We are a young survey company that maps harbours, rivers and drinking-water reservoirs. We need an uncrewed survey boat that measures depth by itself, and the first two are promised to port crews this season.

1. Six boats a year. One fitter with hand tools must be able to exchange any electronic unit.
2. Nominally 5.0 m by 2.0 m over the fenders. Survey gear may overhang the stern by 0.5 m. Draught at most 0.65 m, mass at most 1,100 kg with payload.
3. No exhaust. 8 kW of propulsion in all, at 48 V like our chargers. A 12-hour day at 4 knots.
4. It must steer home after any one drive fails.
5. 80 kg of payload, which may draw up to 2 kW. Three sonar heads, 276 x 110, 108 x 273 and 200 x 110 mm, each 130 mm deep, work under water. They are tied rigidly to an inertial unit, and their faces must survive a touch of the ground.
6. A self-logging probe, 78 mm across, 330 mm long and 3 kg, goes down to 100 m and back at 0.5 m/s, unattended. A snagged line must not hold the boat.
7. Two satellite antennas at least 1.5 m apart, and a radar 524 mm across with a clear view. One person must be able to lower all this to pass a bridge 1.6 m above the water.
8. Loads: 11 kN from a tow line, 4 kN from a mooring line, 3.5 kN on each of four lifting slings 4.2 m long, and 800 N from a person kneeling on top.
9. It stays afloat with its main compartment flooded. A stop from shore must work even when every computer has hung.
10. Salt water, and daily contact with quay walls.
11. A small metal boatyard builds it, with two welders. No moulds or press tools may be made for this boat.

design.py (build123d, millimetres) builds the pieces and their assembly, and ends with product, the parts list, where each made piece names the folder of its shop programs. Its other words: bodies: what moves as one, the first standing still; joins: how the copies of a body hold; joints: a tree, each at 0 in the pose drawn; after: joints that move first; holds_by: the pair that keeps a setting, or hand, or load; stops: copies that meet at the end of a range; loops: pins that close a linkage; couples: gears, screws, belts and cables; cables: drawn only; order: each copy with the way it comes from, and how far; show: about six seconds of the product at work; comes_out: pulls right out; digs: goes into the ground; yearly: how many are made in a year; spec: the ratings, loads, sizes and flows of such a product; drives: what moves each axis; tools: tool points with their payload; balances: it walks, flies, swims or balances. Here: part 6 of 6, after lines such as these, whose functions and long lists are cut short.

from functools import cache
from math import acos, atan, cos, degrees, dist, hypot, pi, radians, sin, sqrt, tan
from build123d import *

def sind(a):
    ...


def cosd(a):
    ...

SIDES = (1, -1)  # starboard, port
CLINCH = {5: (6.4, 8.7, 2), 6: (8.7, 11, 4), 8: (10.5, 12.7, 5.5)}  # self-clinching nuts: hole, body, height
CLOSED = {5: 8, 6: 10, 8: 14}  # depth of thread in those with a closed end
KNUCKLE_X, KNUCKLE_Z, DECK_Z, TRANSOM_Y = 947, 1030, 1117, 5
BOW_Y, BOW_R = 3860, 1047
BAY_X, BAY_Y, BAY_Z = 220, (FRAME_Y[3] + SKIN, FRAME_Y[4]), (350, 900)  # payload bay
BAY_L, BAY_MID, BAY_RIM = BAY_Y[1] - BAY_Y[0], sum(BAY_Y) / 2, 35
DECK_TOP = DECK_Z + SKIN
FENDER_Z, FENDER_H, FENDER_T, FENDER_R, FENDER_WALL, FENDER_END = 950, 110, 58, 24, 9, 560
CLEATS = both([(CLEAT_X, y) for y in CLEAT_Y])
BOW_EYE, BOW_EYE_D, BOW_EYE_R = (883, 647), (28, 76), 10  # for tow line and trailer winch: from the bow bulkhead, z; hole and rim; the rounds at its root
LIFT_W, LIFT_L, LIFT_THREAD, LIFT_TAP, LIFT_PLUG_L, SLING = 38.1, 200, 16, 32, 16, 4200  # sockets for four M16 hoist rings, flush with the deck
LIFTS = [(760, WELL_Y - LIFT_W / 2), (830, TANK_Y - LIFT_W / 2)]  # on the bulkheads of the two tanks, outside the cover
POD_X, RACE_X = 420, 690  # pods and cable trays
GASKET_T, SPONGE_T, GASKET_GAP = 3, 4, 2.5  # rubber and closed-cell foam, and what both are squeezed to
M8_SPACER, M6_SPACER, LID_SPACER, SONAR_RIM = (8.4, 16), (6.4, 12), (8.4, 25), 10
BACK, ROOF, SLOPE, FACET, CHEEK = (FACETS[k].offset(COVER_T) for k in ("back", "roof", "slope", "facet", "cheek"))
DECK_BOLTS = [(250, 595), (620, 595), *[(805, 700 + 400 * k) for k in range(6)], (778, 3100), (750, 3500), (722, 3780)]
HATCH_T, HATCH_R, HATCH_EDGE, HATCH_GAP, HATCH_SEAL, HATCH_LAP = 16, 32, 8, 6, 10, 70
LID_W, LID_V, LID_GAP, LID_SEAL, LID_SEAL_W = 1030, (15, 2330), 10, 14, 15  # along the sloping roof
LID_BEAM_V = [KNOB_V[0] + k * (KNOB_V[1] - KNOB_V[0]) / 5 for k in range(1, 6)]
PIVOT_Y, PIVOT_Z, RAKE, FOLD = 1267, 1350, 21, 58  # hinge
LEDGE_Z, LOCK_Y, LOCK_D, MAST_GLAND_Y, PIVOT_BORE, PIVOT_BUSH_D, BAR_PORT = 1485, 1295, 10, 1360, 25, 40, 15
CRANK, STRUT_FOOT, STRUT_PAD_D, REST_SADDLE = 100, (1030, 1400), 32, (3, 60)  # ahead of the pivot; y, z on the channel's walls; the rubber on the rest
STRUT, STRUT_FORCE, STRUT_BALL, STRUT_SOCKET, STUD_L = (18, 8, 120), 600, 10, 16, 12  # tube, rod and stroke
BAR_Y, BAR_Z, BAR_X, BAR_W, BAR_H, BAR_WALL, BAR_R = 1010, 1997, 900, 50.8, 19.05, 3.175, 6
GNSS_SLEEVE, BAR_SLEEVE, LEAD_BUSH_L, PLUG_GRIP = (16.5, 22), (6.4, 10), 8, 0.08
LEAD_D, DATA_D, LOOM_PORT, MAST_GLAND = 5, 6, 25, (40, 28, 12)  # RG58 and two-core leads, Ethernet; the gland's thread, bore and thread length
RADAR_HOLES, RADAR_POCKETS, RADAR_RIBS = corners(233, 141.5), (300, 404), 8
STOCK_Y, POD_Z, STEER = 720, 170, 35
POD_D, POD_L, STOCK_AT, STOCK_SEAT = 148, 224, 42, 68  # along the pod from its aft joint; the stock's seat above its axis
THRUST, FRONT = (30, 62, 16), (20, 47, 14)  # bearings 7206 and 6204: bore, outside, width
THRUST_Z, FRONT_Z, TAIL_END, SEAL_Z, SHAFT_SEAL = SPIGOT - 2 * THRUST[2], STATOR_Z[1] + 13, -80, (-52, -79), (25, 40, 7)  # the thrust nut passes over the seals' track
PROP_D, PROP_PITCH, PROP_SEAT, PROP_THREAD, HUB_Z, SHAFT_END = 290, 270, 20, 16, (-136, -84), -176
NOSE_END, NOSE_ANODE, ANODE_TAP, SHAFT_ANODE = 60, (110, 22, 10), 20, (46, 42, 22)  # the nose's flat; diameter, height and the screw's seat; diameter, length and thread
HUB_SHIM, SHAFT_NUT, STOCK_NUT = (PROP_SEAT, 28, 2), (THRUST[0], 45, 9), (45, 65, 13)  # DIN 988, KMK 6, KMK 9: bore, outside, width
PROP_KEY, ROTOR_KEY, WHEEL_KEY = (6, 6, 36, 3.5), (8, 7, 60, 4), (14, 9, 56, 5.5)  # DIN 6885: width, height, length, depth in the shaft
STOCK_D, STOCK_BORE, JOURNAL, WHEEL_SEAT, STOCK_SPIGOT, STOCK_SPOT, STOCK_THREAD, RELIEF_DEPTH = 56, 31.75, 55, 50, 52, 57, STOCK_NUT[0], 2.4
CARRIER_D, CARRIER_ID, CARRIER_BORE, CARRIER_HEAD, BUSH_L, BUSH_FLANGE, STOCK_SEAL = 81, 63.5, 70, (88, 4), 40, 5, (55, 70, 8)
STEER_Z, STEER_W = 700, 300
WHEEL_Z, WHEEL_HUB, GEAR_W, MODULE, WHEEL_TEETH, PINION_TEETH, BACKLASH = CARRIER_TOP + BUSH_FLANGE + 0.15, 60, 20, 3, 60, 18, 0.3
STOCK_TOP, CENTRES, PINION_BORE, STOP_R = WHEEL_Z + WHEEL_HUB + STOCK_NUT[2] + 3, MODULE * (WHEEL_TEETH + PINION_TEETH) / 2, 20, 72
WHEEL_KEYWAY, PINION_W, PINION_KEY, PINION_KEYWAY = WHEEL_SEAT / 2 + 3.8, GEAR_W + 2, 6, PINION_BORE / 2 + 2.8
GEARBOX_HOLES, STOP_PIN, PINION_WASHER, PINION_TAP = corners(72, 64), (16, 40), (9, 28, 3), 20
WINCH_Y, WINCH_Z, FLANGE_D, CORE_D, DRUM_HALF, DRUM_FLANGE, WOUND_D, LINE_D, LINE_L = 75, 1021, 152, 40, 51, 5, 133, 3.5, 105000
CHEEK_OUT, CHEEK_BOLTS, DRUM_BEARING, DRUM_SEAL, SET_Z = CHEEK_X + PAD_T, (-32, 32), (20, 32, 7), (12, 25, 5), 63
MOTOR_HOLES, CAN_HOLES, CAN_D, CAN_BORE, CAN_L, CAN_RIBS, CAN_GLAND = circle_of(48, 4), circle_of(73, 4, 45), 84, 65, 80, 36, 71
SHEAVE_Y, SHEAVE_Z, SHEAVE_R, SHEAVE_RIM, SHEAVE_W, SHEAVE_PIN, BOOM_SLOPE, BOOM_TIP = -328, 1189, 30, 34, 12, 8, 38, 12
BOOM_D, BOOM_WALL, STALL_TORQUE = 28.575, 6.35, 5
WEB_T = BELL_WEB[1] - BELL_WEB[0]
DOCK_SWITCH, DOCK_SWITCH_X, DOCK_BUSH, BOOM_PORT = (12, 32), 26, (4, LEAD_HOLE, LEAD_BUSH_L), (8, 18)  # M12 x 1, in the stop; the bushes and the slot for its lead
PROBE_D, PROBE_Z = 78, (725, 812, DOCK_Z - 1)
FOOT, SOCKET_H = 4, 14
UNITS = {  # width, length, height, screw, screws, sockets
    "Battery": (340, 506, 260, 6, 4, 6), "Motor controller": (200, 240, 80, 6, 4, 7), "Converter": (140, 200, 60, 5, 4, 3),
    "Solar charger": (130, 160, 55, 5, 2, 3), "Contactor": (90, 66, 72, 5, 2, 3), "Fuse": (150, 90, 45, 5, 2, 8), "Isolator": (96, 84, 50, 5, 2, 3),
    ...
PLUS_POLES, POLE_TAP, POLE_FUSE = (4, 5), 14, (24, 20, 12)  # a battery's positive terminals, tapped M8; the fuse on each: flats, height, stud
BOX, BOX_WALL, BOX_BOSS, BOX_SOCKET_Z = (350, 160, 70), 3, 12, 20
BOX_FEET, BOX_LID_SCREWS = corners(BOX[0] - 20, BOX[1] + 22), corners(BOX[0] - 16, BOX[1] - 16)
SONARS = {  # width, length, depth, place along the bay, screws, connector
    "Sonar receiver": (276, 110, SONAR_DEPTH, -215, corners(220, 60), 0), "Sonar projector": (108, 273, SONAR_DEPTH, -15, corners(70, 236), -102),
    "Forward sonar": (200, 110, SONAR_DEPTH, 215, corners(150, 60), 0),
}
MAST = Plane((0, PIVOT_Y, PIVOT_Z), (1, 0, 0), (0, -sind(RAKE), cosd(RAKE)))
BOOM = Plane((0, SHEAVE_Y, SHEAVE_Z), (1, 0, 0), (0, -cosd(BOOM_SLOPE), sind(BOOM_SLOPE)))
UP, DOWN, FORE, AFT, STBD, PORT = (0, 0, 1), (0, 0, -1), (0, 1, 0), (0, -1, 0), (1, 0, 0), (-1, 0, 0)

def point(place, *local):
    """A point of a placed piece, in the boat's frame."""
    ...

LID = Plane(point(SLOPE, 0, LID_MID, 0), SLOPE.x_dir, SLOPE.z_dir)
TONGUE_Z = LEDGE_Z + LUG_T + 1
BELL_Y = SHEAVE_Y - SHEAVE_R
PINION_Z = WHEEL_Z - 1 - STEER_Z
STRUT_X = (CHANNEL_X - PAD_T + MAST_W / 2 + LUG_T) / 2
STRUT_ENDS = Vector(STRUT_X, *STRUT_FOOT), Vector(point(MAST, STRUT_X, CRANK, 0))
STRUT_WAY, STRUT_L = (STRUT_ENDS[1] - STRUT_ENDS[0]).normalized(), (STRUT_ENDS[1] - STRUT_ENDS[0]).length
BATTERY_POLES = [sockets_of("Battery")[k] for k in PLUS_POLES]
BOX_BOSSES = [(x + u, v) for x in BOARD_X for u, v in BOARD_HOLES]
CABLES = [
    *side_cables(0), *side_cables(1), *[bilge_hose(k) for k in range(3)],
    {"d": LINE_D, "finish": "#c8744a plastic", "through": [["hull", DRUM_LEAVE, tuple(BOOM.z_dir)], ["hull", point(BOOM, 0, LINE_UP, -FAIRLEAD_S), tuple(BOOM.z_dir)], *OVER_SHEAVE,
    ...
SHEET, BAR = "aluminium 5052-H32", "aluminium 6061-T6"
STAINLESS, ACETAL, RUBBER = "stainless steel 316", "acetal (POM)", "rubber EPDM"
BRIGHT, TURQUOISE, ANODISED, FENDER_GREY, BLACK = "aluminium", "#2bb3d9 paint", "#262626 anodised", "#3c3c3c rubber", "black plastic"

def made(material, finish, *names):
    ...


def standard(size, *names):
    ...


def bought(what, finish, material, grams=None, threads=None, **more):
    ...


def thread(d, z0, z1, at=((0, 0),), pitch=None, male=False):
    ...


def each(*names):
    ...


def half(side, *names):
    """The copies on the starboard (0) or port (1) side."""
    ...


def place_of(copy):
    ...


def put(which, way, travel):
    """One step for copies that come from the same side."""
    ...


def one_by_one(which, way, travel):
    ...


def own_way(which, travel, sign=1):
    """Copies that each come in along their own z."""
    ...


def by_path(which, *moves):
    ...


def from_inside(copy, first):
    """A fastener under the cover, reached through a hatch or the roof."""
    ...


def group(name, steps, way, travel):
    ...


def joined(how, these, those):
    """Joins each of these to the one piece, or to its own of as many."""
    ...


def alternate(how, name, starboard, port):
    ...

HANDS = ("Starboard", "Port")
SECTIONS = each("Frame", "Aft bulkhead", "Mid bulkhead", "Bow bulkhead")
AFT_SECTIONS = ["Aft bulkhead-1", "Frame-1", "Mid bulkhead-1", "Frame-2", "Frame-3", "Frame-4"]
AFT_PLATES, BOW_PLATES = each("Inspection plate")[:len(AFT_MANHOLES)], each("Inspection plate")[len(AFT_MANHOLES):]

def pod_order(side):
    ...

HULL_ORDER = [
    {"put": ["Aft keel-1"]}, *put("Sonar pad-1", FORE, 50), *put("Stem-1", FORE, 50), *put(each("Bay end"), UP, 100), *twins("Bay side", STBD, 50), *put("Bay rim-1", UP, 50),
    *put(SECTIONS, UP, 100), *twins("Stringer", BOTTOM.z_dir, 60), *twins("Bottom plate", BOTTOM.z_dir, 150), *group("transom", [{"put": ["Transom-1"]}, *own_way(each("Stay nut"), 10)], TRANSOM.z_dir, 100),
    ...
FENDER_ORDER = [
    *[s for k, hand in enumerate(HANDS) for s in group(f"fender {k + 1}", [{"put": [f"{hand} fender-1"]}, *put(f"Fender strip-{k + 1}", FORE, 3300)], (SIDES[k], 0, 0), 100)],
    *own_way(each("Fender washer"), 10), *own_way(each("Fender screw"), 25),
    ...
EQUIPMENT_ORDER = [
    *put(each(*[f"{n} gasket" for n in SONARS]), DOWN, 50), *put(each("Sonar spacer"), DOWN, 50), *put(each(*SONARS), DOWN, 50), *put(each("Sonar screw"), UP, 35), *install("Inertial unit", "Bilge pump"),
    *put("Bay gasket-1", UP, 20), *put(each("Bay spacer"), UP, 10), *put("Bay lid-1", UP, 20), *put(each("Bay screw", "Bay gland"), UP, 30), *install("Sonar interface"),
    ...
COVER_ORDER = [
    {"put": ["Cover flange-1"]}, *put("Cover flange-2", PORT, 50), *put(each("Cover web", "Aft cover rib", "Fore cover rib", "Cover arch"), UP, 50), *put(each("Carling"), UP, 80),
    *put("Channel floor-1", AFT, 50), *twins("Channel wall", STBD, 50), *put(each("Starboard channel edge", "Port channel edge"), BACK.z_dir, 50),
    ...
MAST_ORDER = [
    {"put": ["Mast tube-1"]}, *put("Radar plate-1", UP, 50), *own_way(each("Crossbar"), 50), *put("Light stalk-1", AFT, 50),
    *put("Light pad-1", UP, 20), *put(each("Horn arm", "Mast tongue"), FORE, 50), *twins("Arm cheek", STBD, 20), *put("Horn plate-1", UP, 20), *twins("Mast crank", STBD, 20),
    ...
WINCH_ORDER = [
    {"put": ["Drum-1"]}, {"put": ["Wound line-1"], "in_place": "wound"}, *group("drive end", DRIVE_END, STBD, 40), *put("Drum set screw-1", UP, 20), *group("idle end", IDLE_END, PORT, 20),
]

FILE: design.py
BOOM_ORDER = [
    {"put": ["Winch base-1"]}, *put("Boom-1", UP, 50), *put("Boom stay-1", BOOM.y_dir * -1, 50), *put("Stay plate-1", FORE, 20), *put("Bell arm-1", AFT, 50),
    *put("Docking bell-1", AFT, 50), *put("Fairlead saddle-1", BOOM.y_dir, 20), *put("Fairlead-1", BOOM.y_dir, 20),
    *put("Fairlead liner-1", BOOM.z_dir, 40), *put(each("Guide bar"), BOOM.z_dir, 40), *own_way(each("Guide screw"), 20), *put("Sheave-1", BOOM.z_dir, 60), *put("Sheave pin-1", STBD, 40), *put("Sheave clip-1", AFT, 20),
    by_path("Dock lead bush-1", (0, -20, 0), (0, 0, 48), (60, 0, 0)), *put("Dock lead bush-2", PORT, 20), *put("Bell liner-1", DOWN, 150), *put("Dock switch-1", UP, 110),
    *group("winch", WINCH_ORDER, (0, 1, 1), 150), *put(each("Cheek screw"), DOWN, 25),
]
ORDER = [
    *HULL_ORDER, *FENDER_ORDER, *pod_order(0), *pod_order(1), *EQUIPMENT_ORDER,
    *one_by_one(each("Cover gasket"), UP, 100), *put(each("Cover spacer"), UP, 10),
    *group("cover", COVER_ORDER, UP, 200),
    *put(each("Cover bolt")[2 * len(DECK_BOLTS):], UP, 30), *[from_inside(c, (0, 0, -40)) for c in each("Cover bolt")[:2 * len(DECK_BOLTS)]],
    {"group": "mast", "steps": MAST_ORDER}, by_path("@mast", (0, -150, 0), MAST.z_dir * 300),
    *[from_inside(c, place_of(c).z_dir * 190) for c in each("Pivot washer", "Pivot bolt", "Pivot nut")], by_path("Lock pin-1", (0, 0, 100), (0, 300, 0)),
    *[{**by_path(half(k, "Strut tube", "Strut rod"), (0, 0, 40), (0, -200, 0), (0, 0, 300)),  # swung onto both balls
       "turn": {"at": [s * STRUT_X, *tuple((STRUT_ENDS[0] + STRUT_ENDS[1]) / 2)[1:]], "axis": UP, "angle": -4 * s}} for k, s in enumerate(SIDES)],
    *put(each("Hatch seal"), BACK.z_dir, 20),
    *[s for k, hand in enumerate(HANDS) for s in group(f"hatch {k + 1}", [{"put": [f"{hand} hatch-1"]}, *put(half(k, "Hatch spacer"), BACK.z_dir * -1, 10)], BACK.z_dir, 40)],
    *own_way(each("Hatch latch"), 40), *put("Lid seal-1", LID.z_dir, 30),
    *group("roof lid", [{"put": ["Roof lid-1"]}, *put(each("Lid beam"), LID.z_dir * -1, 60), *put(each("Solar panel"), LID.z_dir, 20), *put(each("Lid spacer"), LID.z_dir * -1, 15)], LID.z_dir, 80),
    *own_way(each("Lid knob", "Lid screw"), 40),
    *group("boom", BOOM_ORDER, (0, -1, 1), 100), *put(each("Winch screw"), UP, 20), *own_way(each("Stay screw"), 25), *put(each("Probe", "Probe guard"), DOWN, 160),
    *put(each("Long whip", "Short whip"), UP, 40),
]

WELDS = [  # MIG on the hull, TIG on cover, mast, pods and boom
    *joined("weld", AFT_SECTIONS + ["Transom-1", "Sonar pad-1"], "Aft keel-1"), *joined("weld", ["Frame-5", "Frame-6", "Bow bulkhead-1", "Sonar pad-1"], "Stem-1"),
    *joined("weld", each("Bay end", "Bay side"), "Sonar pad-1"), *joined("weld", each("Bay end", "Bay side"), "Bay rim-1"),
    *[[end, side, "weld"] for end in each("Bay end") for side in each("Bay side")],
    *alternate("weld", "Stringer", *each("Bottom plate")), *alternate("weld", "Spray rail", "Starboard side-1", "Port side-1"),
    *[join for k, hand in enumerate(HANDS, 1) for join in (
        *joined("weld", SECTIONS + ["Aft keel-1", "Stem-1", "Transom-1", f"Bay side-{k}", f"Trunk-{k}", f"{hand} side-1", f"{hand} forefoot-1"], f"Bottom plate-{k}"),
        *joined("weld", SECTIONS + ["Transom-1", f"{hand} knuckle-1", f"{hand} bow plate-1"], f"{hand} side-1"),
        *joined("weld", [f"Side gunwale-{k}", f"{hand} stern knuckle-1", f"{hand} bow knuckle-1"], f"{hand} knuckle-1"),
        *joined("weld", ["Transom-1", "Well tub-1"], f"{hand} stern knuckle-1"), [f"{hand} bow gunwale-1", f"{hand} bow knuckle-1", "weld"],
        *joined("weld", [f"{hand} {n}-1" for n in ("forefoot", "bow plate", "bow knuckle")], "Stem-1"), *joined("weld", [f"{hand} {n}-1" for n in ("forefoot", "bow knuckle", "bow rail")], f"{hand} bow plate-1"),
        *joined("weld", [f"Side gunwale-{k}", "Foredeck-1"], f"{hand} bow gunwale-1"), *joined("weld", [f"Side gunwale-{k}", f"{hand} stern knuckle-1", "Well tub-1"], f"Stern gunwale-{k}"),
        *joined("weld", [f"Side gunwale-{k}", f"Stern gunwale-{k}", "Well tub-1", "Foredeck-1", "Aft bulkhead-1", "Mid bulkhead-1"], f"Deck plate-{k}"),
        *joined("weld", each("Bay end"), f"Bottom plate-{k}"), *joined("weld", [f"{hand} {n}-1" for n in ("forefoot", "bow plate", "knuckle", "bow gunwale")], "Bow bulkhead-1"),
        *joined("weld", [f"{hand} facet-1", f"{hand} wall-1"], "Cover web-1"),
        *joined("weld", each("Aft bulkhead", "Mid bulkhead"), f"{hand} knuckle-1"), *joined("weld", SECTIONS, f"Side gunwale-{k}"), *joined("weld", each("Frame", "Bow bulkhead"), f"Deck plate-{k}"),
        *joined("weld", half(k - 1, "Cleat pad"), f"Deck plate-{k}"), *joined("weld", half(k - 1, "Cleat pad"), f"Side gunwale-{k}"),
        *joined("weld", half(k - 1, "Cleat pad"), [f"Stern gunwale-{k}", "Frame-6"]), ["Foredeck beam-1", f"{hand} bow gunwale-1", "weld"],
        *joined("weld", [f"Bottom plate-{k}", "Sonar pad-1"], f"Sonar runner-{k}"),
        *[[rib, to, "weld"] for rib in (f"Aft cover rib-{k}", f"Fore cover rib-{k}", "Cover arch-1") for to in (f"Cover flange-{k}", f"{hand} facet-1", f"Carling-{k}")],
        *joined("weld", ["Cover web-1", "Cover slope-1"], f"Carling-{k}"),
        *joined("weld", [f"Trunk-{k}", "Aft bulkhead-1", "Frame-1"], f"Steering shelf-{k}"),
        *joined("weld", ["Mid bulkhead-1", "Frame-3", "Frame-6"], f"Battery tray-{k}"), *joined("weld", ["Frame-2", "Frame-6"], f"Cable tray-{k}"),
        *joined("weld", [f"{hand} {n}-1" for n in ("corner", "wall", "facet", "cheek")] + ["Cover back-1", "Cover nose-1", "Cover web-1"], f"Cover flange-{k}"),
        *joined("weld", [f"{hand} {n}-1" for n in ("corner", "wall", "cheek")] + ["Cover back-1", "Cover roof-1", "Cover slope-1"], f"{hand} facet-1"),
        *joined("weld", [f"{hand} wall-1", "Cover back-1"], f"{hand} corner-1"), *joined("weld", ["Cover slope-1", "Cover nose-1"], f"{hand} cheek-1"),
        *joined("weld", ["Channel floor-1", "Cover web-1", "Cover back-1", f"{hand} channel edge-1", "Mast ledge-1", "Mast rest-1", f"Strut pad-{k}"], f"Channel wall-{k}"),
        *joined("weld", ["Cover back-1", "Cover roof-1", "Cover web-1"], f"{hand} channel edge-1"))],
    *joined("weld", ["Transom-1", "Aft bulkhead-1"], "Well tub-1"), ["Deck plate-1", "Deck plate-2", "weld"], ["Starboard bow gunwale-1", "Port bow gunwale-1", "weld"],
    *[[stringer, bulkhead, "weld"] for stringer in each("Stringer") for bulkhead in each("Aft bulkhead", "Mid bulkhead", "Bow bulkhead")],  # all round, watertight
    ["Foredeck beam-1", "Foredeck-1", "weld"], ["Cover arch-1", "Cover slope-1", "weld"], *joined("weld", each("Lid beam"), "Roof lid-1"),
    *joined("weld", each("Pump pad"), "Bottom plate-2"),
    *joined("weld", ["Frame-2", "Frame-4"], "Service plate-1"), *joined("weld", ["Frame-1", "Mid bulkhead-1"], "Electronics shelf-1"),
    *joined("weld", each("Pump pad"), ["Aft keel-1", "Aft keel-1", "Stem-1"]), *joined("weld", each("Anode"), ["Aft keel-1", "Stem-1"]),
    *alternate("weld", "Lifting socket", "Aft bulkhead-1", "Bow bulkhead-1"), *joined("weld", each("Lifting socket"), each("Deck plate")),
    *joined("weld", each("Bay end"), ["Aft keel-1", "Stem-1"]), ["Foredeck-1", "Bow bulkhead-1", "weld"], *joined("weld", ["Cover back-1", "Cover web-1"], "Channel floor-1"),
    *joined("weld", ["Cover back-1", "Cover slope-1", "Cover web-1"], "Cover roof-1"), ["Cover nose-1", "Cover slope-1", "weld"], ["Cover flange-1", "Cover flange-2", "weld"],
    *joined("weld", each("Radar plate", "Crossbar", "Light stalk", "Horn arm", "Arm cheek", "Mast tongue", "Mast crank"), "Mast tube-1"),
    ["Light pad-1", "Light stalk-1", "weld"], *joined("weld", each("Horn plate", "Arm cheek"), "Horn arm-1"),
    *joined("weld", each("Stock"), each("Pod housing")), *joined("weld", each("Duct strut"), each("Pod housing")), *joined("weld", each("Duct strut"), each("Duct")),
    *joined("weld", each("Winch base", "Boom stay", "Bell arm", "Fairlead saddle"), "Boom-1"),
    ["Stay plate-1", "Boom stay-1", "weld"], ["Docking bell-1", "Bell arm-1", "weld"], ["Fairlead-1", "Fairlead saddle-1", "weld"],
]
# Screws and bolts through a wetted wall (fenders, cleats, whips, mast pivot, winch cheeks) are set in sealant, and all screws without a lock nut in thread locker
BONDS = [  # polyurethane sealant, which only beds the bolted fenders; chloroprene contact adhesive under the rubbing strips, the fenders' corners and the rest's saddle; epoxy round the bush carriers; retaining compound under the stators
    *joined("glue", each("Starboard fender", "Port fender"), ["Starboard side-1", "Port side-1"]), *joined("glue", each("Starboard stern fender", "Port stern fender"), "Transom-1"),
    *[join for name in ("Fender cap", "Fender corner") for join in joined("glue", each(name), each("Starboard stern fender", "Port stern fender"))],
    *joined("glue", each("Fender corner"), each("Starboard fender", "Port fender")), *joined("glue", each("Fender corner"), "Transom-1"),
    *joined("glue", each("Starboard bow fender", "Port bow fender"), each("Starboard bow plate", "Port bow plate")),
    *[join for name in ("Aft rubbing strip", "Rubbing strip", "Buoyancy block") for join in alternate("glue", name, "Starboard side-1", "Port side-1")],
    *joined("glue", each("Hatch seal"), "Cover back-1"), *joined("glue", each("Hatch spacer"), each("Starboard hatch", "Port hatch")), ["Lid seal-1", "Cover slope-1", "glue"], *joined("glue", each("Solar panel", "Lid spacer"), "Roof lid-1"),
    *joined("glue", each("Dark panel"), each("Starboard cheek", "Port cheek")), *joined("glue", each("Bilge outlet"), "Port side-1"),
    *joined("glue", each("Starboard sidelight", "Port sidelight", "Lidar"), "Foredeck-1"), *joined("glue", each("Whip base"), each("Deck plate")),
    *[join for to in ("Trunk", "Bedding dam") for join in joined("glue", each("Carrier bedding"), each(to))],
    *[join for to in ("Carrier bedding", "Steering shelf") for join in joined("glue", each("Bush carrier"), each(to))],
    *joined("glue", AFT_PLATES + ["Drain plug-1"], "Aft bulkhead-1"), *joined("glue", BOW_PLATES + ["Drain plug-2"], "Bow bulkhead-1"),
    ["Vent-1", "Starboard facet-1", "glue"], ["Rest saddle-1", "Mast rest-1", "glue"], *joined("glue", each("Light bar reflector"), each("Light bar")), *joined("glue", each("Stator"), each("Pod housing")),
]
PRESSES = [
    *joined("press", each("Stock plug"), each("Stock")), *joined("press", each("Foredeck nut", "Nose nut"), "Foredeck-1"), *joined("press", each("Stay nut"), "Transom-1"),
    *joined("press", each("Bow fender nut"), each("Starboard bow plate", "Port bow plate")), *joined("press", each("Fender plug"), each("Starboard bow fender", "Port bow fender")),
    *joined("press", each("Winch nut"), "Well tub-1"), *joined("press", each("Cover nut"), each("Cover flange")), *joined("press", each("Latch nut"), "Cover back-1"),
    *joined("press", each("Knob nut", "Lid nut"), "Cover slope-1"), *joined("press", each("Light bar nut"), "Cover roof-1"), *joined("press", each("Crossbar plug"), each("Crossbar")),
    *joined("press", each("Stock bush"), each("Bush carrier")), *joined("press", each("Stock seal"), each("Bush carrier")), *joined("press", each("Shaft seal"), each("Pod tail")),
    *joined("press", each("Rotor"), each("Propeller shaft")), *joined("press", each("Front bearing inner"), each("Propeller shaft")),
    *joined("press", each("Stop pin"), each("Steering wheel")), *joined("press", each("Drum bearing outer"), each("Winch cheek")), ["Winch seal-1", "Winch cheek-1", "press"],
    *joined("press", each("Drum bearing inner"), "Drum-1"), ["Stalk plug-1", "Light stalk-1", "press"], *joined("press", each("Dock lead bush"), each("Docking bell", "Boom")),
    *joined("press", each("Lead bush"), each("Horn plate", "Light pad")), *joined("press", each("Short lead bush"), ["Crossbar-1"] * 3 + ["Crossbar-2"] * 3 + ["Horn arm-1"]),
]
POD_PARTS = ("Pod housing", "Pod tail", "Pod nose", "Duct", "Duct strut", "Stock", "Stator", "Thrust bearing outer", "Front bearing outer", "Bearing cap", "Bearing cap screw",
             "Shaft seal", "Tail O-ring", "Nose O-ring", "Tail screw", "Nose screw", "Steering wheel", "Wheel key", "Stock nut", "Stop pin", "Stock plug", "Oil washer", "Oil plug",
             "Nose anode", "Anode screw", "Wheel bond screw")
SHAFT_PARTS = ("Propeller shaft", "Rotor", "Rotor key", "Thrust bearing inner", "Front bearing inner", "Shaft nut", "Hub shim", "Propeller key", "Propeller washer", "Propeller nut", "Shaft anode")
MAST_PARTS = ("Mast tube", "Pivot bush", "Mast tongue", "Mast crank", "Crank stud", "Crossbar", "Crossbar plug", "GNSS sleeve", "Crossbar sleeve", "Lead bush", "Short lead bush", "Stalk plug",
              "Radar plate", "Light stalk", "Light pad", "Horn arm", "Arm cheek", "Horn plate", "Radar base",
              "Radar dome", "Radar screw", "Top light", "Top light lens", "Top light cap", "Top light screw", "GNSS antenna", "GNSS cap", "GNSS bolt", "Beacon", "Beacon lens", "Beacon screw", "Stub antenna",
              "Stub screw", "Horn", "Horn screw", "Camera", "Camera dome", "Camera screw")
PAYOUT = pi * (WOUND_D - LINE_D) / 360  # mm of line for a degree of the full drum; it falls to a third as the drum empties
SHEAVE_PULL = (Vector(DOWN) - BOOM.z_dir) * 1000 * STALL_TORQUE / ((CORE_D + LINE_D) / 2)
SLING_RUN = (LIFTS[1][1] - LIFTS[0][1]) / 2
SLING_WAY = [-LIFTS[0][0] / SLING, SLING_RUN / SLING, sqrt(SLING**2 - LIFTS[0][0] ** 2 - SLING_RUN**2) / SLING]
RADAR, MAST_LIGHT, GNSS = "radome radar 21 inch, 24 V 20 W", "all-round white LED light 24 V 2 W", "RTK GNSS antenna, 5/8-11 mount"
BEACON, CAMERA = "amber LED beacon 24 V 5 W", "sealed dome camera, PoE 5 W"
LIGHT_BAR, PROBE = "LED light bar 12 inch, 24 V 60 W, with brackets", "self-logging sound velocity probe with a ring magnet in its cap"
POD_MOTOR = "frameless brushless motor 130 x 100, 48 V 4 kW, 30 N m at 1300 rpm, with axial flying leads and Hall, temperature and leak sensors"
STEER_MOTOR = "worm gear motor 24 V 100 W, 40 N m at 11 rpm, with driver and absolute encoder"
WINCH_MOTOR = "flat planetary gear motor 24 V 120 W, 12:1, 3.3 N m at 225 rpm, with driver, slipping holding brake and encoder"
GAS_STRUT = "stainless gas spring {1}/{0}, stroke {2}, {3} N, damped both ways, with ball sockets".format(*STRUT, STRUT_FORCE)
THRUST_BEARING = "angular contact ball bearing 7206 B"
CASE, STEEL = "grey paint", "stainless steel"

product = {
    "name": "Autonomous survey vessel",
    "yearly": 6,
    "pieces": {
        **made(SHEET, BRIGHT, "Aft keel", "Stem", "Frame", "Mid bulkhead", "Bow bulkhead", "Bottom plate", "Starboard forefoot", "Port forefoot",
               "Starboard side", "Port side", "Starboard bow plate", "Port bow plate", "Transom", "Side gunwale", "Stern gunwale",
               "Starboard bow gunwale", "Port bow gunwale", "Well tub", "Deck plate", "Foredeck", "Sonar pad", "Bay side", "Bay end",
               "Bay rim", "Bay lid", "Battery tray", "Service plate", "Electronics shelf", "Pump pad", "Steering shelf", "Mast tongue", "Mast crank",
               "Radar plate", "Light pad", "Arm cheek", "Horn plate", "Winch base", "Stay plate", "Fairlead saddle", "Bearing cap", "Foredeck beam", "Cleat pad", "Sonar runner"),
        **made(SHEET, TURQUOISE, "Aft bulkhead", "Cover flange", "Cover web", "Cover back", "Cover roof", "Cover slope", "Cover nose",
               "Starboard facet", "Port facet", "Starboard cheek", "Port cheek", "Starboard wall", "Port wall", "Starboard corner", "Port corner",
               "Channel wall", "Channel floor", "Mast ledge", "Strut pad", "Roof lid", "Aft cover rib", "Fore cover rib", "Cover arch", "Carling", "Lid beam"),

        **made(BAR, BRIGHT, "Lifting socket", "Stringer", "Spray rail", "Starboard bow rail", "Port bow rail", "Cable tray", "Fender strip", "Stern fender strip", "Trunk", "Mast tube", "Crossbar", "Horn arm", "Winch cheek",
               "Boom", "Boom stay", "Bell arm", "Docking bell", "Fairlead"),
        **made("aluminium 6063-T6", BRIGHT, *[f"{hand} {n}" for hand in HANDS for n in ("knuckle", "stern knuckle", "bow knuckle")]),
        **made(BAR, TURQUOISE, "Mast rest"), **made("aluminium 6061-T4", TURQUOISE, "Starboard channel edge", "Port channel edge"),
        **made("aluminium 6061-T4", BRIGHT, "Light stalk"),
        **made(SHEET, ANODISED, "Duct strut"),
        **made(BAR, ANODISED, "Pod housing", "Pod tail", "Pod nose", "Duct", "Stock", "Bush carrier", "Drum", "Winch cap", "Bearing cover"),
        **made("aluminium 6063-T6", ANODISED, "Winch housing"),
        **made("aluminium 7075-T6", "grey anodised aluminium", "Steering wheel"),
        **made(STAINLESS, "stainless steel", "Propeller shaft", "Steering pinion", "Sheave pin", "Guide bar"),
        **made(ACETAL, "black plastic", "Stock bush", "Pivot bush", "Sheave", "Bell liner"),
        **made(RUBBER, FENDER_GREY, "Starboard fender", "Port fender", "Starboard stern fender", "Port stern fender"),
        **made("PVC", "#3c3c3c plastic", "Fender cap"),
        **made("rubber CR", "black rubber", "Aft rubbing strip", "Rubbing strip"),
        **made(RUBBER, "black rubber", "Sonar receiver gasket", "Sonar projector gasket", "Forward sonar gasket", "Winch gasket"),
        **made("foam", "black foam", "Hatch seal", "Lid seal", "Cover gasket", "Bay gasket"),
        **made("foam", "yellow foam", "Buoyancy block"),
        **made("ASA", "#5f5b5a plastic", "Starboard hatch", "Port hatch"),
        **made("ASA", "#e6d9a8 plastic", "Fairlead liner"),
        **made("acrylic", "#0b2426 plastic", "Dark panel"),
        **made("FR4", "green", "Drive board"),
        **standard("BEARING 6204", "Front bearing inner", "Front bearing outer"),
        **standard("BEARING 6804", "Drum bearing inner", "Drum bearing outer"),
        **standard("DIN6799 6", "Sheave clip"),
        **standard("GLAND M12", "Winch gland", "Well gland", "Bulkhead gland"),
        **standard("GLAND M16", "Bay gland"),
        **standard("ISO7040 M16", "Pivot nut", "Propeller nut"),
        **standard("ISO10642 M4x16", "Winch cap screw"),
        **standard("ISO10642 M4x20", "Winch motor screw", "Bearing cover screw"),
        **standard("ISO10642 M4x25", "Winch housing screw"),
        **standard("ISO10642 M6x20", "Cheek screw"),
        **standard("ISO2338 16x40", "Stop pin"),
        **standard("ISO4017 M8x20", "Cover bolt"),
        **standard("ISO4026 M8x12", "Drum set screw"),
        **standard("ISO4762 M3x8", "Board screw"),
        **standard("ISO4762 M4x12", "Box lid screw"),
        **standard("ISO4762 M4x16", "Tail screw", "Nose screw"),
        **standard("ISO4762 M5x10", "Control box screw", "Charge socket screw", "Converter screw", "Solar charger screw", "Contactor screw",
               "Fuse screw", "Service fuse screw", "Isolator screw", "Computer screw", "Ethernet switch screw", "Router screw", "GNSS receiver screw",
               "Stop receiver screw", "Sonar interface screw", "Bilge pump screw"),
        **standard("ISO4762 M5x12", "Bearing cap screw"),
        **standard("ISO4762 M6x10", "Battery screw", "Motor controller screw", "Backup battery screw", "Inverter screw", "Fire suppressor screw", "Oil plug"),
        **standard("ISO4762 M6x16", "Bay screw", "Inertial unit screw"),
        **standard("ISO4762 M6x20", "Fender screw", "Stern fender screw"),
        **standard("ISO4762 M6x25", "Bow fender screw"),
        **standard("ISO4762 M6x45", "Cleat screw"),
        **standard("ISO4762 M6x8", "Earth screw", "Wheel bond screw", "Shelf bond screw"),
        **standard("ISO4762 M8x16", "Pinion screw"),
        **standard("ISO4762 M8x20", "Radar screw"),
        **standard("ISO4762 M8x25", "Sonar screw", "Anode screw"),
        **standard("ISO7089 M16", "Pivot washer", "Propeller washer"),
        **standard("ISO7380 M4x10", "Top light screw"),
        **standard("ISO7380 M4x8", "Horn screw"),
        **standard("ISO7380 M5x12", "Foredeck screw"),
        **standard("ISO7380 M5x16", "Guide screw"),
        **standard("ISO7380 M6x16", "Steering motor screw", "Winch screw", "Stay screw"),
        **standard("ISO7380 M6x30", "Beacon screw", "Stub screw"),
        **standard("ISO7380 M8x16", "Whip screw"),
        **standard("ISO7380 M8x20", "Light bar screw"),
        **standard("ISO7380 M8x25", "Lid screw"),
        **standard("ORING 80x12", "Bedding dam"),
        **standard("ORING 119x3", "Tail O-ring"),
        **standard("ORING 125x3", "Nose O-ring"),
        **standard("TAPPING 4.2x13", "Camera screw", "Inspection screw", "Drain screw"),
        **standard("TAPPING 4.2x16", "Panel screw"),
        "Cover nut": bought("self-clinching nut M8, knurled", STEEL, STAINLESS, threads=thread(8, CLINCH[8][2], -0.9)),
        **{f"{n} nut": bought(f"closed-end self-clinching nut M{d}, knurled", STEEL, STAINLESS, threads=thread(d, -0.9, CLOSED[d]))
           for d, names in ((5, ["Foredeck"]), (6, ["Latch", "Winch", "Stay", "Bow fender"]), (8, ["Knob", "Lid", "Light bar", "Nose"])) for n in names},
        **{name: bought(f"D fender {FENDER_H} x {FENDER_T} with its drilled strip, pre-curved, {hand.lower()}", *more) for hand in HANDS for name, *more in (
            (f"{hand} bow fender", FENDER_GREY, RUBBER), (f"{hand} bow fender strip", BRIGHT, BAR))},
        "Inspection plate": bought("watertight inspection plate 200 mm, screw-in lid with O-ring", "white plastic", "ASA"),
        "Drain plug": bought("garboard drain with screwed plug", STEEL, STAINLESS), "Oil washer": bought("NYLON M6", "white plastic", "PA6"),
        "Carrier bedding": bought("pourable epoxy chocking resin", "orange plastic", "resin"),
        "Stock plug": bought("sealing insert 32 mm for three 12 mm and one 5 mm cable", "black rubber", RUBBER),
        "Solar socket": bought("sealed keyed two-pole panel socket M22, 60 V 15 A", BLACK, "PA6", 30, thread(22, -16, 0, pitch=1, male=True)),
        "Dock switch": bought("sealed magnetic proximity switch M12 x 1", STEEL, STAINLESS, 30, thread(DOCK_SWITCH[0], 0, WEB_T, pitch=1, male=True)),
        **{f"{hand} propeller": bought(f"Kaplan propeller {PROP_D} x {PROP_PITCH}, 4 blades, {turn} hand", "aluminium", "aluminium A356") for hand, turn in zip(HANDS, ("right", "left"))},
        **{f"{hand} sidelight": bought(f"{colour} LED sidelight 24 V 2 W", "chrome", "PC", 150) for hand, colour in zip(HANDS, ("green", "red"))},
        "Anode": bought("weld-on aluminium anode 150 mm", "aluminium", SHEET), "Nose anode": bought("aluminium disc anode 110 mm", "aluminium", SHEET),
        "Shaft anode": bought("aluminium propeller anode on an all-metal lock nut M16", "aluminium", SHEET, threads=thread(PROP_THREAD, 0, SHAFT_ANODE[2], pitch=2)),
        "Lifting plug": bought("threaded blanking plug M16 with hexagon socket", "grey plastic", "PA6", threads=thread(LIFT_THREAD, -LIFT_PLUG_L, 0, pitch=2, male=True)),
        "Fender plug": bought("blanking plug 14 mm", FENDER_GREY, RUBBER), "Fender corner": bought(f"moulded outside corner for D fender {FENDER_H} x {FENDER_T}", FENDER_GREY, RUBBER),
        "Bilge outlet": bought("skin fitting G3/4 for 19 mm hose", "white plastic", "PA6-GF30", threads=thread(26.5, -22, 0, pitch=1.814, male=True)),
        "Outlet nut": bought("back nut G3/4", "white plastic", "PA6-GF30", threads=thread(26.5, 0, 8, pitch=1.814)),
        "Cleat": bought("horn cleat 150 mm", STEEL, STAINLESS),
        "Lidar": bought("16-beam lidar 24 V 8 W on its pedestal", "dark grey paint", BAR, 1200),
        "Hatch latch": bought("lever-head captive screw M6 x 30", BLACK, STAINLESS, 45, thread(6, -30, -16, male=True)),
        "Lid knob": bought("T-handle screw M8 x 26", BLACK, STAINLESS, 50, thread(8, -26, 0, male=True)),
        "Solar panel": bought("flexible solar panel 160 W", "#101a33 plastic", "PET", 3000),
        "Light bar": bought(LIGHT_BAR, "#333333 paint", BAR, 1500), "Light bar reflector": bought(LIGHT_BAR, "chrome", "PC", 100),
        "Vent": bought("deck plate 150 mm with vent labyrinth", "white plastic", "ASA", 250),
        "Push button": bought("sealed latching push-button switch 22 mm, two changeover contacts, 24 V 3 A", STEEL, STAINLESS, 45, thread(22, -20, 0, pitch=1, male=True)),
        **{n: bought("panel nut M22 x 1", STEEL, STAINLESS, threads=thread(22, 0, 4, pitch=1)) for n in ("Button nut", "Solar socket nut")},
        "Pivot bolt": bought("hexagon bolt ISO 4014 M16 x 180, A4-70, with a plain shank", STEEL, STAINLESS, threads=thread(16, -180, -136, pitch=2, male=True)),
        "Lock pin": bought("ball lock pin 10 x 20", STEEL, STAINLESS, 60),
        "Strut tube": bought(GAS_STRUT, STEEL, STAINLESS, 150), "Strut rod": bought(GAS_STRUT, STEEL, STAINLESS, 70),
        **{n: bought("ball stud 10, M8 x 12", STEEL, STAINLESS, threads=thread(8, -STUD_L, 0, male=True)) for n in ("Pad stud", "Crank stud")},
        "Rest saddle": bought("half-round rubber guard for 1 inch tube, 60 long", "black rubber", RUBBER),
        "Crossbar plug": bought("tube plug 2 x 3/4 inch", "grey plastic", "HDPE"),
        "Stalk plug": bought("tube plug 7/8 inch", "grey plastic", "HDPE"), "Lead bush": bought("cable bush 10 x 6 x 8", "black rubber", RUBBER),
        "Short lead bush": bought("cable bush 10 x 6 x 3.2", "black rubber", RUBBER), "Dock lead bush": bought("cable bush 10 x 4 x 8", "black rubber", RUBBER),
        **{n: bought(f"spacer sleeve {outer} x {inner} x {length:.1f}", "aluminium", BAR) for n, (inner, outer), length in (
            ("GNSS sleeve", GNSS_SLEEVE, BAR_H - BAR_WALL), ("Crossbar sleeve", BAR_SLEEVE, BAR_H - BAR_WALL),
            ("Cover spacer", M8_SPACER, GASKET_GAP), ("Sonar spacer", M8_SPACER, GASKET_GAP), ("Bay spacer", M6_SPACER, GASKET_GAP), ("Hatch spacer", M6_SPACER, HATCH_GAP), ("Lid spacer", LID_SPACER, LID_GAP))},
        "Radar base": bought(RADAR, "#15151f plastic", "ASA", 4400, thread(8, 0, 18, RADAR_HOLES)), "Radar dome": bought(RADAR, "white plastic", "ASA", 1200),
        "Top light": bought(MAST_LIGHT, BLACK, "PC", 120), "Top light lens": bought(MAST_LIGHT, "#f2f2e6 plastic", "PC", 20), "Top light cap": bought(MAST_LIGHT, BLACK, "PC", 10),
        "GNSS antenna": bought(GNSS, BLACK, "ASA", 600, thread(15.875, 0, 24, pitch=2.309)), "GNSS cap": bought(GNSS, "#d8d8d8 plastic", "ASA", 100),
        "GNSS bolt": bought("hexagon bolt 5/8-11 x 1 1/2", STEEL, STAINLESS, threads=thread(15.875, -38.1, 0, pitch=2.309, male=True)),
        "Beacon": bought(BEACON, BLACK, "PC", 120, thread(6, 0, 14)), "Beacon lens": bought(BEACON, "#f28a16 plastic", "PC", 60),
        "Stub antenna": bought("wideband antenna 0.7 to 6 GHz", BLACK, STAINLESS, 50, thread(6, 0, 13)),
        "Whip base": bought("antenna base 1-14", BLACK, "PA6", 130, thread(8, 0, 14) + thread(25.4, 74, 52, pitch=1.814)),
        "Long whip": bought("broadband radio antenna 0.9 m", "#cfcfcf plastic", "PA6-GF30", 300, thread(25.4, 54, 74, pitch=1.814, male=True)),
        "Short whip": bought("AIS antenna 0.6 m", "#cfcfcf plastic", "PA6-GF30", 200, thread(25.4, 54, 74, pitch=1.814, male=True)),
        "Horn": bought("trumpet horn 24 V 60 W", STEEL, STAINLESS, 600), "Camera": bought(CAMERA, BLACK, BAR, 145), "Camera dome": bought(CAMERA, "clear", "PC", 15),
        "Stator": bought(POD_MOTOR, "copper", "electrical steel M270-35A", 6400), "Rotor": bought(POD_MOTOR, "steel", "electrical steel M270-35A", 3300),
        "Thrust bearing inner": bought(THRUST_BEARING, "steel", "bearing steel 100Cr6", 70), "Thrust bearing outer": bought(THRUST_BEARING, "steel", "bearing steel 100Cr6", 130),
        "Shaft nut": bought("lock nut KMK 6, M30 x 1.5, with locking insert", "steel", "steel C45", threads=thread(THRUST[0], 0, SHAFT_NUT[2], pitch=1.5)),
        "Hub shim": bought("support ring DIN 988, 20 x 28 x 2", STEEL, STAINLESS),
        "Stock nut": bought("lock nut KMK 9, M45 x 1.5, with locking insert", STEEL, STAINLESS, threads=thread(STOCK_THREAD, 0, STOCK_NUT[2], pitch=1.5)),
        **{n: bought("shaft seal DIN 3760, {} x {} x {}".format(*s), "black rubber", "rubber NBR") for n, s in (("Shaft seal", SHAFT_SEAL), ("Stock seal", STOCK_SEAL), ("Winch seal", DRUM_SEAL))},
        **{n: bought("parallel key DIN 6885 A, {} x {} x {}".format(*k), STEEL, STAINLESS) for n, k in (("Rotor key", ROTOR_KEY), ("Propeller key", PROP_KEY), ("Wheel key", WHEEL_KEY))},
        "Steering motor": bought(STEER_MOTOR, CASE, "aluminium A380", 3300, thread(6, 0, -14, GEARBOX_HOLES)),
        "Steering output": bought(STEER_MOTOR, "steel", "steel C45", None, thread(8, PINION_Z + PINION_W - 0.5, PINION_Z + PINION_W - PINION_TAP)),
        "Pinion washer": bought("large washer ISO 7094, 8", STEEL, STAINLESS), "Fender washer": bought("large washer ISO 7093, 6", STEEL, STAINLESS),
        "Winch motor": bought(WINCH_MOTOR, "steel", BAR, 750, thread(4, 0, 10, MOTOR_HOLES)), "Winch output": bought(WINCH_MOTOR, "steel", STAINLESS),
        "Wound line": bought("braided line 3.5 mm, 105 m", "#c8744a plastic", "PA6", 840),
        "Probe": bought(PROBE, "#123f78 plastic", ACETAL, 2400), "Probe guard": bought(PROBE, STEEL, STAINLESS, 500),
        "Mast gland": bought("split cable gland M40 x 1.5 with an insert for 11 leads", BLACK, "PA6", threads=thread(MAST_GLAND[0], -MAST_GLAND[2], 0, pitch=1.5, male=True)),
        "Mast gland nut": bought("gland lock nut M40 x 1.5", BLACK, "PA6", threads=thread(MAST_GLAND[0], 0, 6, pitch=1.5)),
        # the compound that fills each transit round its cables is left out
        "Transit grommet": bought("watertight bulkhead cable transit 70 mm, potted", "black rubber", RUBBER), "Roof grommet": bought("cable grommet 16 mm", "black rubber", RUBBER),
        **{n: bought("gland lock nut M12 x 1.5", BLACK, "PA6", threads=thread(12, 0, 4, pitch=1.5)) for n in ("Well gland nut", "Bulkhead gland nut")},
        "Control box": bought("die-cast enclosure IP67, 350 x 160 x 70, with keyed sealed sockets", CASE, "aluminium A380", 1500, thread(4, BOX[2], BOX[2] - 12, BOX_LID_SCREWS) + thread(3, BOX_BOSS, BOX_WALL, BOX_BOSSES)),
        "Control box lid": bought("enclosure lid with gasket, 350 x 160", CASE, "aluminium A380"),
        **{n: bought(what, "dark grey plastic", BAR, grams, thread(8, 0, -16, SONARS[n][4])) for n, what, grams in (
            ("Sonar receiver", "multibeam sonar receiver, 48 V 50 W", 7000), ("Sonar projector", "multibeam sonar projector on its riser", 3300), ("Forward sonar", "forward-looking sonar, 48 V 20 W", 3500))},
        "Battery": bought("lithium-ion battery 48 V 5.2 kWh with management board, protection and thermistor", "#3a3f45 plastic", "ABS", 44000,
                          thread(8, UNITS["Battery"][2] + SOCKET_H, UNITS["Battery"][2] + SOCKET_H - POLE_TAP, BATTERY_POLES)),
        **{n: bought(f"battery terminal fuse M8, 58 V {amps} A, with cap", "red plastic", "PA6-GF30", 50, thread(8, -POLE_FUSE[2], 0, male=True)) for n, amps in (("Terminal fuse", 225), ("Solar fuse", 10))},
        "Motor controller": bought("brushless motor controller 48 V 200 A, CAN", "aluminium", BAR, 3500),
        "Converter": bought("isolated battery-to-battery charger 48 V to 24 V, 600 W, 28.4 V bulk and 27.2 V float, with a remote on-off input", "blue paint", BAR, 1800),
        "Solar charger": bought("solar boost charger 48 V 200 W with a 10 A fuse", "blue paint", BAR, 1000),
        "Contactor": bought("contactor 250 A with precharge, coil 24 V 4 W", BLACK, "PA6-GF30", 500),
        "Fuse": bought("fuse block 58 V with negative bar: 200, 63, 63 and 20 A", BLACK, "PA6-GF30", 900),
        "Service fuse": bought("fuse block 32 V with negative bar and low-voltage cut-off at 24 V: 25, 25, 10, 10, 2 and 2 A", BLACK, "PA6-GF30", 600),
        "Charge socket": bought("keyed two-pole charging socket 48 V 120 A, with cap", "blue plastic", "PC", 200),
        "Isolator": bought("remote battery isolator switch 64 V 300 A, latching, with a hand knob", "red plastic", "PA6-GF30", 700),
        "Backup battery": bought("lithium iron phosphate battery 24 V 50 Ah for 50 A of charge, with management board, protection, thermistor and a fuse for each outlet", BLACK, "ABS", 10500),
        "Inverter": bought("payload supply 2 kW, 48 V to isolated 48 V and 230 V, with earth-leakage breaker", "blue paint", BAR, 9000),
        "Fire suppressor": bought("aerosol fire suppressor with heat trigger", "red paint", "stainless steel 304", 2500),
        "Computer": bought("fanless marine computer 24 V 45 W", "dark grey paint", BAR, 3200), "Ethernet switch": bought("gigabit switch with PoE, 24 V 15 W", CASE, BAR, 600),
        "Router": bought("router with 4G, WiFi and broadband radio, 24 V 20 W", CASE, BAR, 800),
        "Stop receiver": bought("fail-safe radio stop receiver 868 MHz, 24 V 3 W, with two force-guided contacts of 4 A and inputs for a stop button", "yellow plastic", "PC", 600),
        "GNSS receiver": bought("dual RTK GNSS and AIS receiver 24 V 8 W", "yellow paint", BAR, 900),
        "Inertial unit": bought("inertial measuring unit 24 V 10 W", "orange paint", BAR, 2200), "Sonar interface": bought("sonar interface module 48 V 15 W", CASE, BAR, 2400),
        "Bilge pump": bought("bilge pump 24 V 40 W with level switch, alarm contact and non-return valve", "red plastic", "ABS", 500),
    },
    "bodies": {
        "hull": ["Aft keel-1"],
        **{f"{hand.lower()} pod": half(k, *POD_PARTS) for k, hand in enumerate(HANDS)},
        **{f"{hand.lower()} propeller": half(k, *SHAFT_PARTS) + [f"{hand} propeller-1"] for k, hand in enumerate(HANDS)},
        **{f"{hand.lower()} pinion": half(k, "Steering pinion", "Steering output", "Pinion washer", "Pinion screw") for k, hand in enumerate(HANDS)},
        "drum": each("Drum", "Wound line", "Drum bearing inner", "Drum set screw", "Winch output"), "sheave": ["Sheave-1"], "probe": each("Probe", "Probe guard"),
        "mast": each(*MAST_PARTS), "lock pin": ["Lock pin-1"],
        **{f"{hand.lower()} strut {n}": half(k, f"Strut {n}") for k, hand in enumerate(HANDS) for n in ("tube", "rod")},
    },
    "joins": [*WELDS, *BONDS, *PRESSES, ["Bell liner-1", "Docking bell-1", "snap"], ["Wound line-1", "Drum-1", "linked"]],
    "joints": [
        *[joint for s, side in zip(SIDES, ("starboard", "port")) for joint in (
            {"name": f"{side} steering", "type": "hinge", "on": "hull", "moves": f"{side} pod", "at": [s * POD_X, STOCK_Y, STEER_Z], "axis": UP, "range": [-STEER, STEER]},
            {"name": f"{side} pinion", "type": "hinge", "on": "hull", "moves": f"{side} pinion", "at": [s * POD_X, STOCK_Y + CENTRES, STEER_Z], "axis": UP},
            {"name": f"{side} propeller", "type": "hinge", "on": f"{side} pod", "moves": f"{side} propeller", "at": [s * POD_X, STOCK_Y, POD_Z], "axis": [0, s, 0]})],
        {"name": "winch", "type": "hinge", "on": "hull", "moves": "drum", "at": [0, WINCH_Y, WINCH_Z], "axis": PORT},
        {"name": "sheave", "type": "hinge", "on": "hull", "moves": "sheave", "at": [0, SHEAVE_Y, SHEAVE_Z], "axis": STBD},
        {"name": "cast", "type": "cord", "on": "hull", "moves": "probe", "at": [0, BELL_Y, SHEAVE_Z], "axis": DOWN, "range": [0, LINE_L]},
        # the pin's balls, which lock under the ledge until its button is pressed, are left out
        {"name": "mast lock", "type": "slide", "on": "hull", "moves": "lock pin", "at": [0, LOCK_Y, TONGUE_Z], "axis": UP, "range": [0, 60], "comes_out": True},
        {"name": "mast fold", "type": "hinge", "on": "hull", "moves": "mast", "at": [0, PIVOT_Y, PIVOT_Z], "axis": STBD, "range": [0, FOLD], "after": {"mast lock": 60},
         "holds_by": ["Lock pin-1", "Mast tongue-1"]},
        *[joint for s, side in zip(SIDES, ("starboard", "port")) for joint in (
            {"name": f"{side} strut swing", "type": "hinge", "on": "hull", "moves": f"{side} strut tube", "at": [s * STRUT_X, *STRUT_FOOT], "axis": STBD},
            {"name": f"{side} strut", "type": "slide", "on": f"{side} strut tube", "moves": f"{side} strut rod", "at": [s * STRUT_X, *STRUT_FOOT], "axis": tuple(STRUT_WAY)})],
    ],
    "loops": [{"between": [f"{side} strut rod", "mast"], "at": point(MAST, s * STRUT_X, CRANK, 0), "axis": STBD} for s, side in zip(SIDES, ("starboard", "port"))],
    "stops": [{"joint": "mast fold", "at": 0, "between": ["Mast tube-1", "Mast ledge-1"]}, {"joint": "mast fold", "at": FOLD, "between": ["Mast tube-1", "Rest saddle-1"]}],
    "couples": [
        *[{"follows": f"{side} pinion", "drive": f"{side} steering", "ratio": -WHEEL_TEETH / PINION_TEETH, "between": [f"Steering pinion-{k}", f"Steering wheel-{k}"]}
          for k, side in enumerate(("starboard", "port"), 1)],
        {"follows": "cast", "drive": "winch", "ratio": PAYOUT, "drum": "Drum-1"},
    ],
    "drives": [  # the steering's brake is its self-locking worm
        *[drive for k, side in enumerate(("starboard", "port"), 1) for drive in (
            {"joint": f"{side} propeller", "by": [f"Stator-{k}", f"Rotor-{k}"], "rated": 30, "peak": 55, "speed": 7800, "brake": False},
            {"joint": f"{side} steering", "by": [f"Steering motor-{k}", f"Steering output-{k}"], "rated": 125, "peak": 200, "speed": 20, "brake": True})],
        {"joint": "winch", "by": ["Winch motor-1", "Winch output-1"], "rated": 3.3, "peak": STALL_TORQUE, "speed": 1350, "brake": True},
    ],
    "tools": [{"on": "Sonar pad-1", "at": [0, BAY_MID, BAY_Z[0]], "payload_kg": 80}, {"on": "Probe-1", "at": [0, BELL_Y, PROBE_Z[0]], "payload_kg": 2}],
    "balances": True,  # it floats
    "digs": each("Probe", "Probe guard"),
    # Supply rails. Red, black and orange cables of 12 mm are single cores of 35 mm2, and the solar chargers' red and black ones of 2.5 mm2; the others carry both poles.
    #   48 V, twice: each bank of two batteries, through its isolator, to its fuse block. From there: 200 A to contactor and motor controller (100 A rated, 180 A peak),
    #     63 A from the charging socket behind the hatch, 20 A to a converter; to port also 63 A to the payload supply (45 A).
    #     Each solar charger (3 A) feeds its bank ahead of the isolator, so that an open isolator leaves the fuse block dead.
    #     Every positive lead has a fuse on the battery's terminal: 225 A for the bank's outlet and at both ends of the link between its batteries, 10 A for the solar lead.
    #   24 V, 42 A: both converters charge the back-up battery (28.4 V, then 27.2 V), which takes 50 A. Its management board switches them off, by a 4 mm lead to each,
    #     when a cell is full, too cold or too warm. All loads on it bear 30 V. Its fused outlets feed the three bilge pumps (5 A each)
    #     and, with 50 A through the third isolator, the service fuse block: 25 A to each drive board (19 A peak), 10 A to each computer, 2 A each to lidar and stop receiver.
    #     That block cuts off at 24 V. The computers' cables pass the rail on to switch, GNSS receiver and router.
    #   5 V, 0.5 A: on each drive board, for its controller and CAN transceiver.
    #   230 V and isolated 48 V, 2 kW: the payload supply, earthed to the hull by a screw of its own.
    # Buttons, outside on the cover: the first stops the drives, the second works both 48 V isolators, the third the 24 V one.
    # Drives, sensors and lights. Each output of a drive board has a fuse of its own.
    #   Pod motor: motor controller, by three cores of 35 mm2 through the stock; the controller holds each to 180 A, and to 100 A for good.
    #     Hall, temperature and leak sensors: a 5 mm lead beside them.
    #     Each pod has an anode on its nose, and each shaft one of its own behind the propeller. A green 6 mm2 lead bonds the pod to the hull, from steering wheel to shelf;
    #     the threads and seats on that path are masked when anodised.
    #     The controllers and batteries hang on the CAN bus of their drive board.
    #   Steering motor and encoder: drive board's relay (8 A peak, fuse 10 A) and CAN, by a 7 mm cable.
    #   Winch motor, brake and encoder: starboard board's relay (7 A peak, fuse 10 A) and CAN, by a 6 mm cable under the well. The brake sets without power,
    #     and slips at the motor's stall torque, so that a line which snags under way runs out and leaves the drum.
    #     Dock switch: starboard board's input, through bell arm and boom. It stops the winch and zeroes its count; the motor's current tells a slack line.
    #   Each board's stop loop (fuse 1 A) feeds the coils of its contactor and its relay through two contacts in series: one of the stop receiver, one of the stop button.
    #     The receiver has its own supply and antenna, and opens on the shore's stop, or when its link or supply is lost; no computer lies in that path.
    #     The other end of each coil is switched by the board's controller, which lets go when its watchdog runs out. Pumps, lights and radios stay on.
    #   Beacons: port board's relay, so they flash while the drives are live. Horn and radar: the port and starboard auxiliary output (4 A). Top light: with the port sidelight.
    #   Light bars (4 A) and sidelights (1 A): the boards' own outputs. Bilge pumps: their own level switches; each has an alarm contact on a board's input.
    #   Radar, camera and lidar: Ethernet switch, which feeds the camera. Antennas: router, GNSS receiver and (the port stub) stop receiver, by RG58.
    #     The mast's 11 leads are threaded before their plugs are crimped on; they unplug behind the hatches and lift out with the split gland.
    #     Inside the mast they run in braided sleeving, which keeps them off the edges of its ports; it is left out
    #   Sonars and inertial unit: sonar interface, through the glands in the bay's lid.
    "cables": CABLES,
    "order": ORDER,
    "show": [
        {"move": {"starboard propeller": 720, "port propeller": 720}, "seconds": 1, "steady": True},
        {"move": {"starboard propeller": 1800, "port propeller": 1800, "starboard steering": 30, "port steering": 30}, "seconds": 1.5},
        {"move": {"starboard propeller": 2880, "port propeller": 2880, "starboard steering": -30, "port steering": -30}, "seconds": 1.5},
        {"move": {"starboard steering": 0, "port steering": 0, "winch": 600, "sheave": 600 * PAYOUT * 180 / pi / SHEAVE_R}, "seconds": 1.5},
        {"move": {"winch": 0, "sheave": 0}, "seconds": 1.5},
    ],
    # The shut tanks in stern and bow hold 0.43 and 0.80 m3, and keep it afloat when all between them is flooded.
    "spec": {"grams": 850000, "volts": 48, "watts": 8000, "loads": [
        {"on": "Starboard propeller-1", "newtons": 1400, "way": FORE, "at": [POD_X, STOCK_Y - STOCK_AT + sum(HUB_Z) / 2, POD_Z]},  # thrust at the bollard
        {"on": "Lifting socket-1", "newtons": 3500, "way": SLING_WAY, "at": [*LIFTS[0], DECK_Z]},  # one of four slings to a hook over the middle of the boat
        {"on": "Sheave-1", "newtons": round(SHEAVE_PULL.length), "way": tuple(SHEAVE_PULL.normalized()), "at": [0, SHEAVE_Y, SHEAVE_Z]},  # the winch stalls on a fouled line that is paid out to the core
        {"on": "Cleat-2", "newtons": 4000, "way": [sind(45), cosd(45), 0], "at": [*CLEATS[1], DECK_TOP + 15]},  # a mooring line of 10 mm at its working load
        {"on": "Stem-1", "newtons": 11000, "way": FORE, "at": [0, BOW_Y + BOW_EYE[0], BOW_EYE[1]]},  # tow line
        {"on": "Roof lid-1", "newtons": 800, "way": DOWN, "at": point(LID, 0, LID_BEAM_V[2], LID_GAP)},  # a kneeling person
    ]},
}
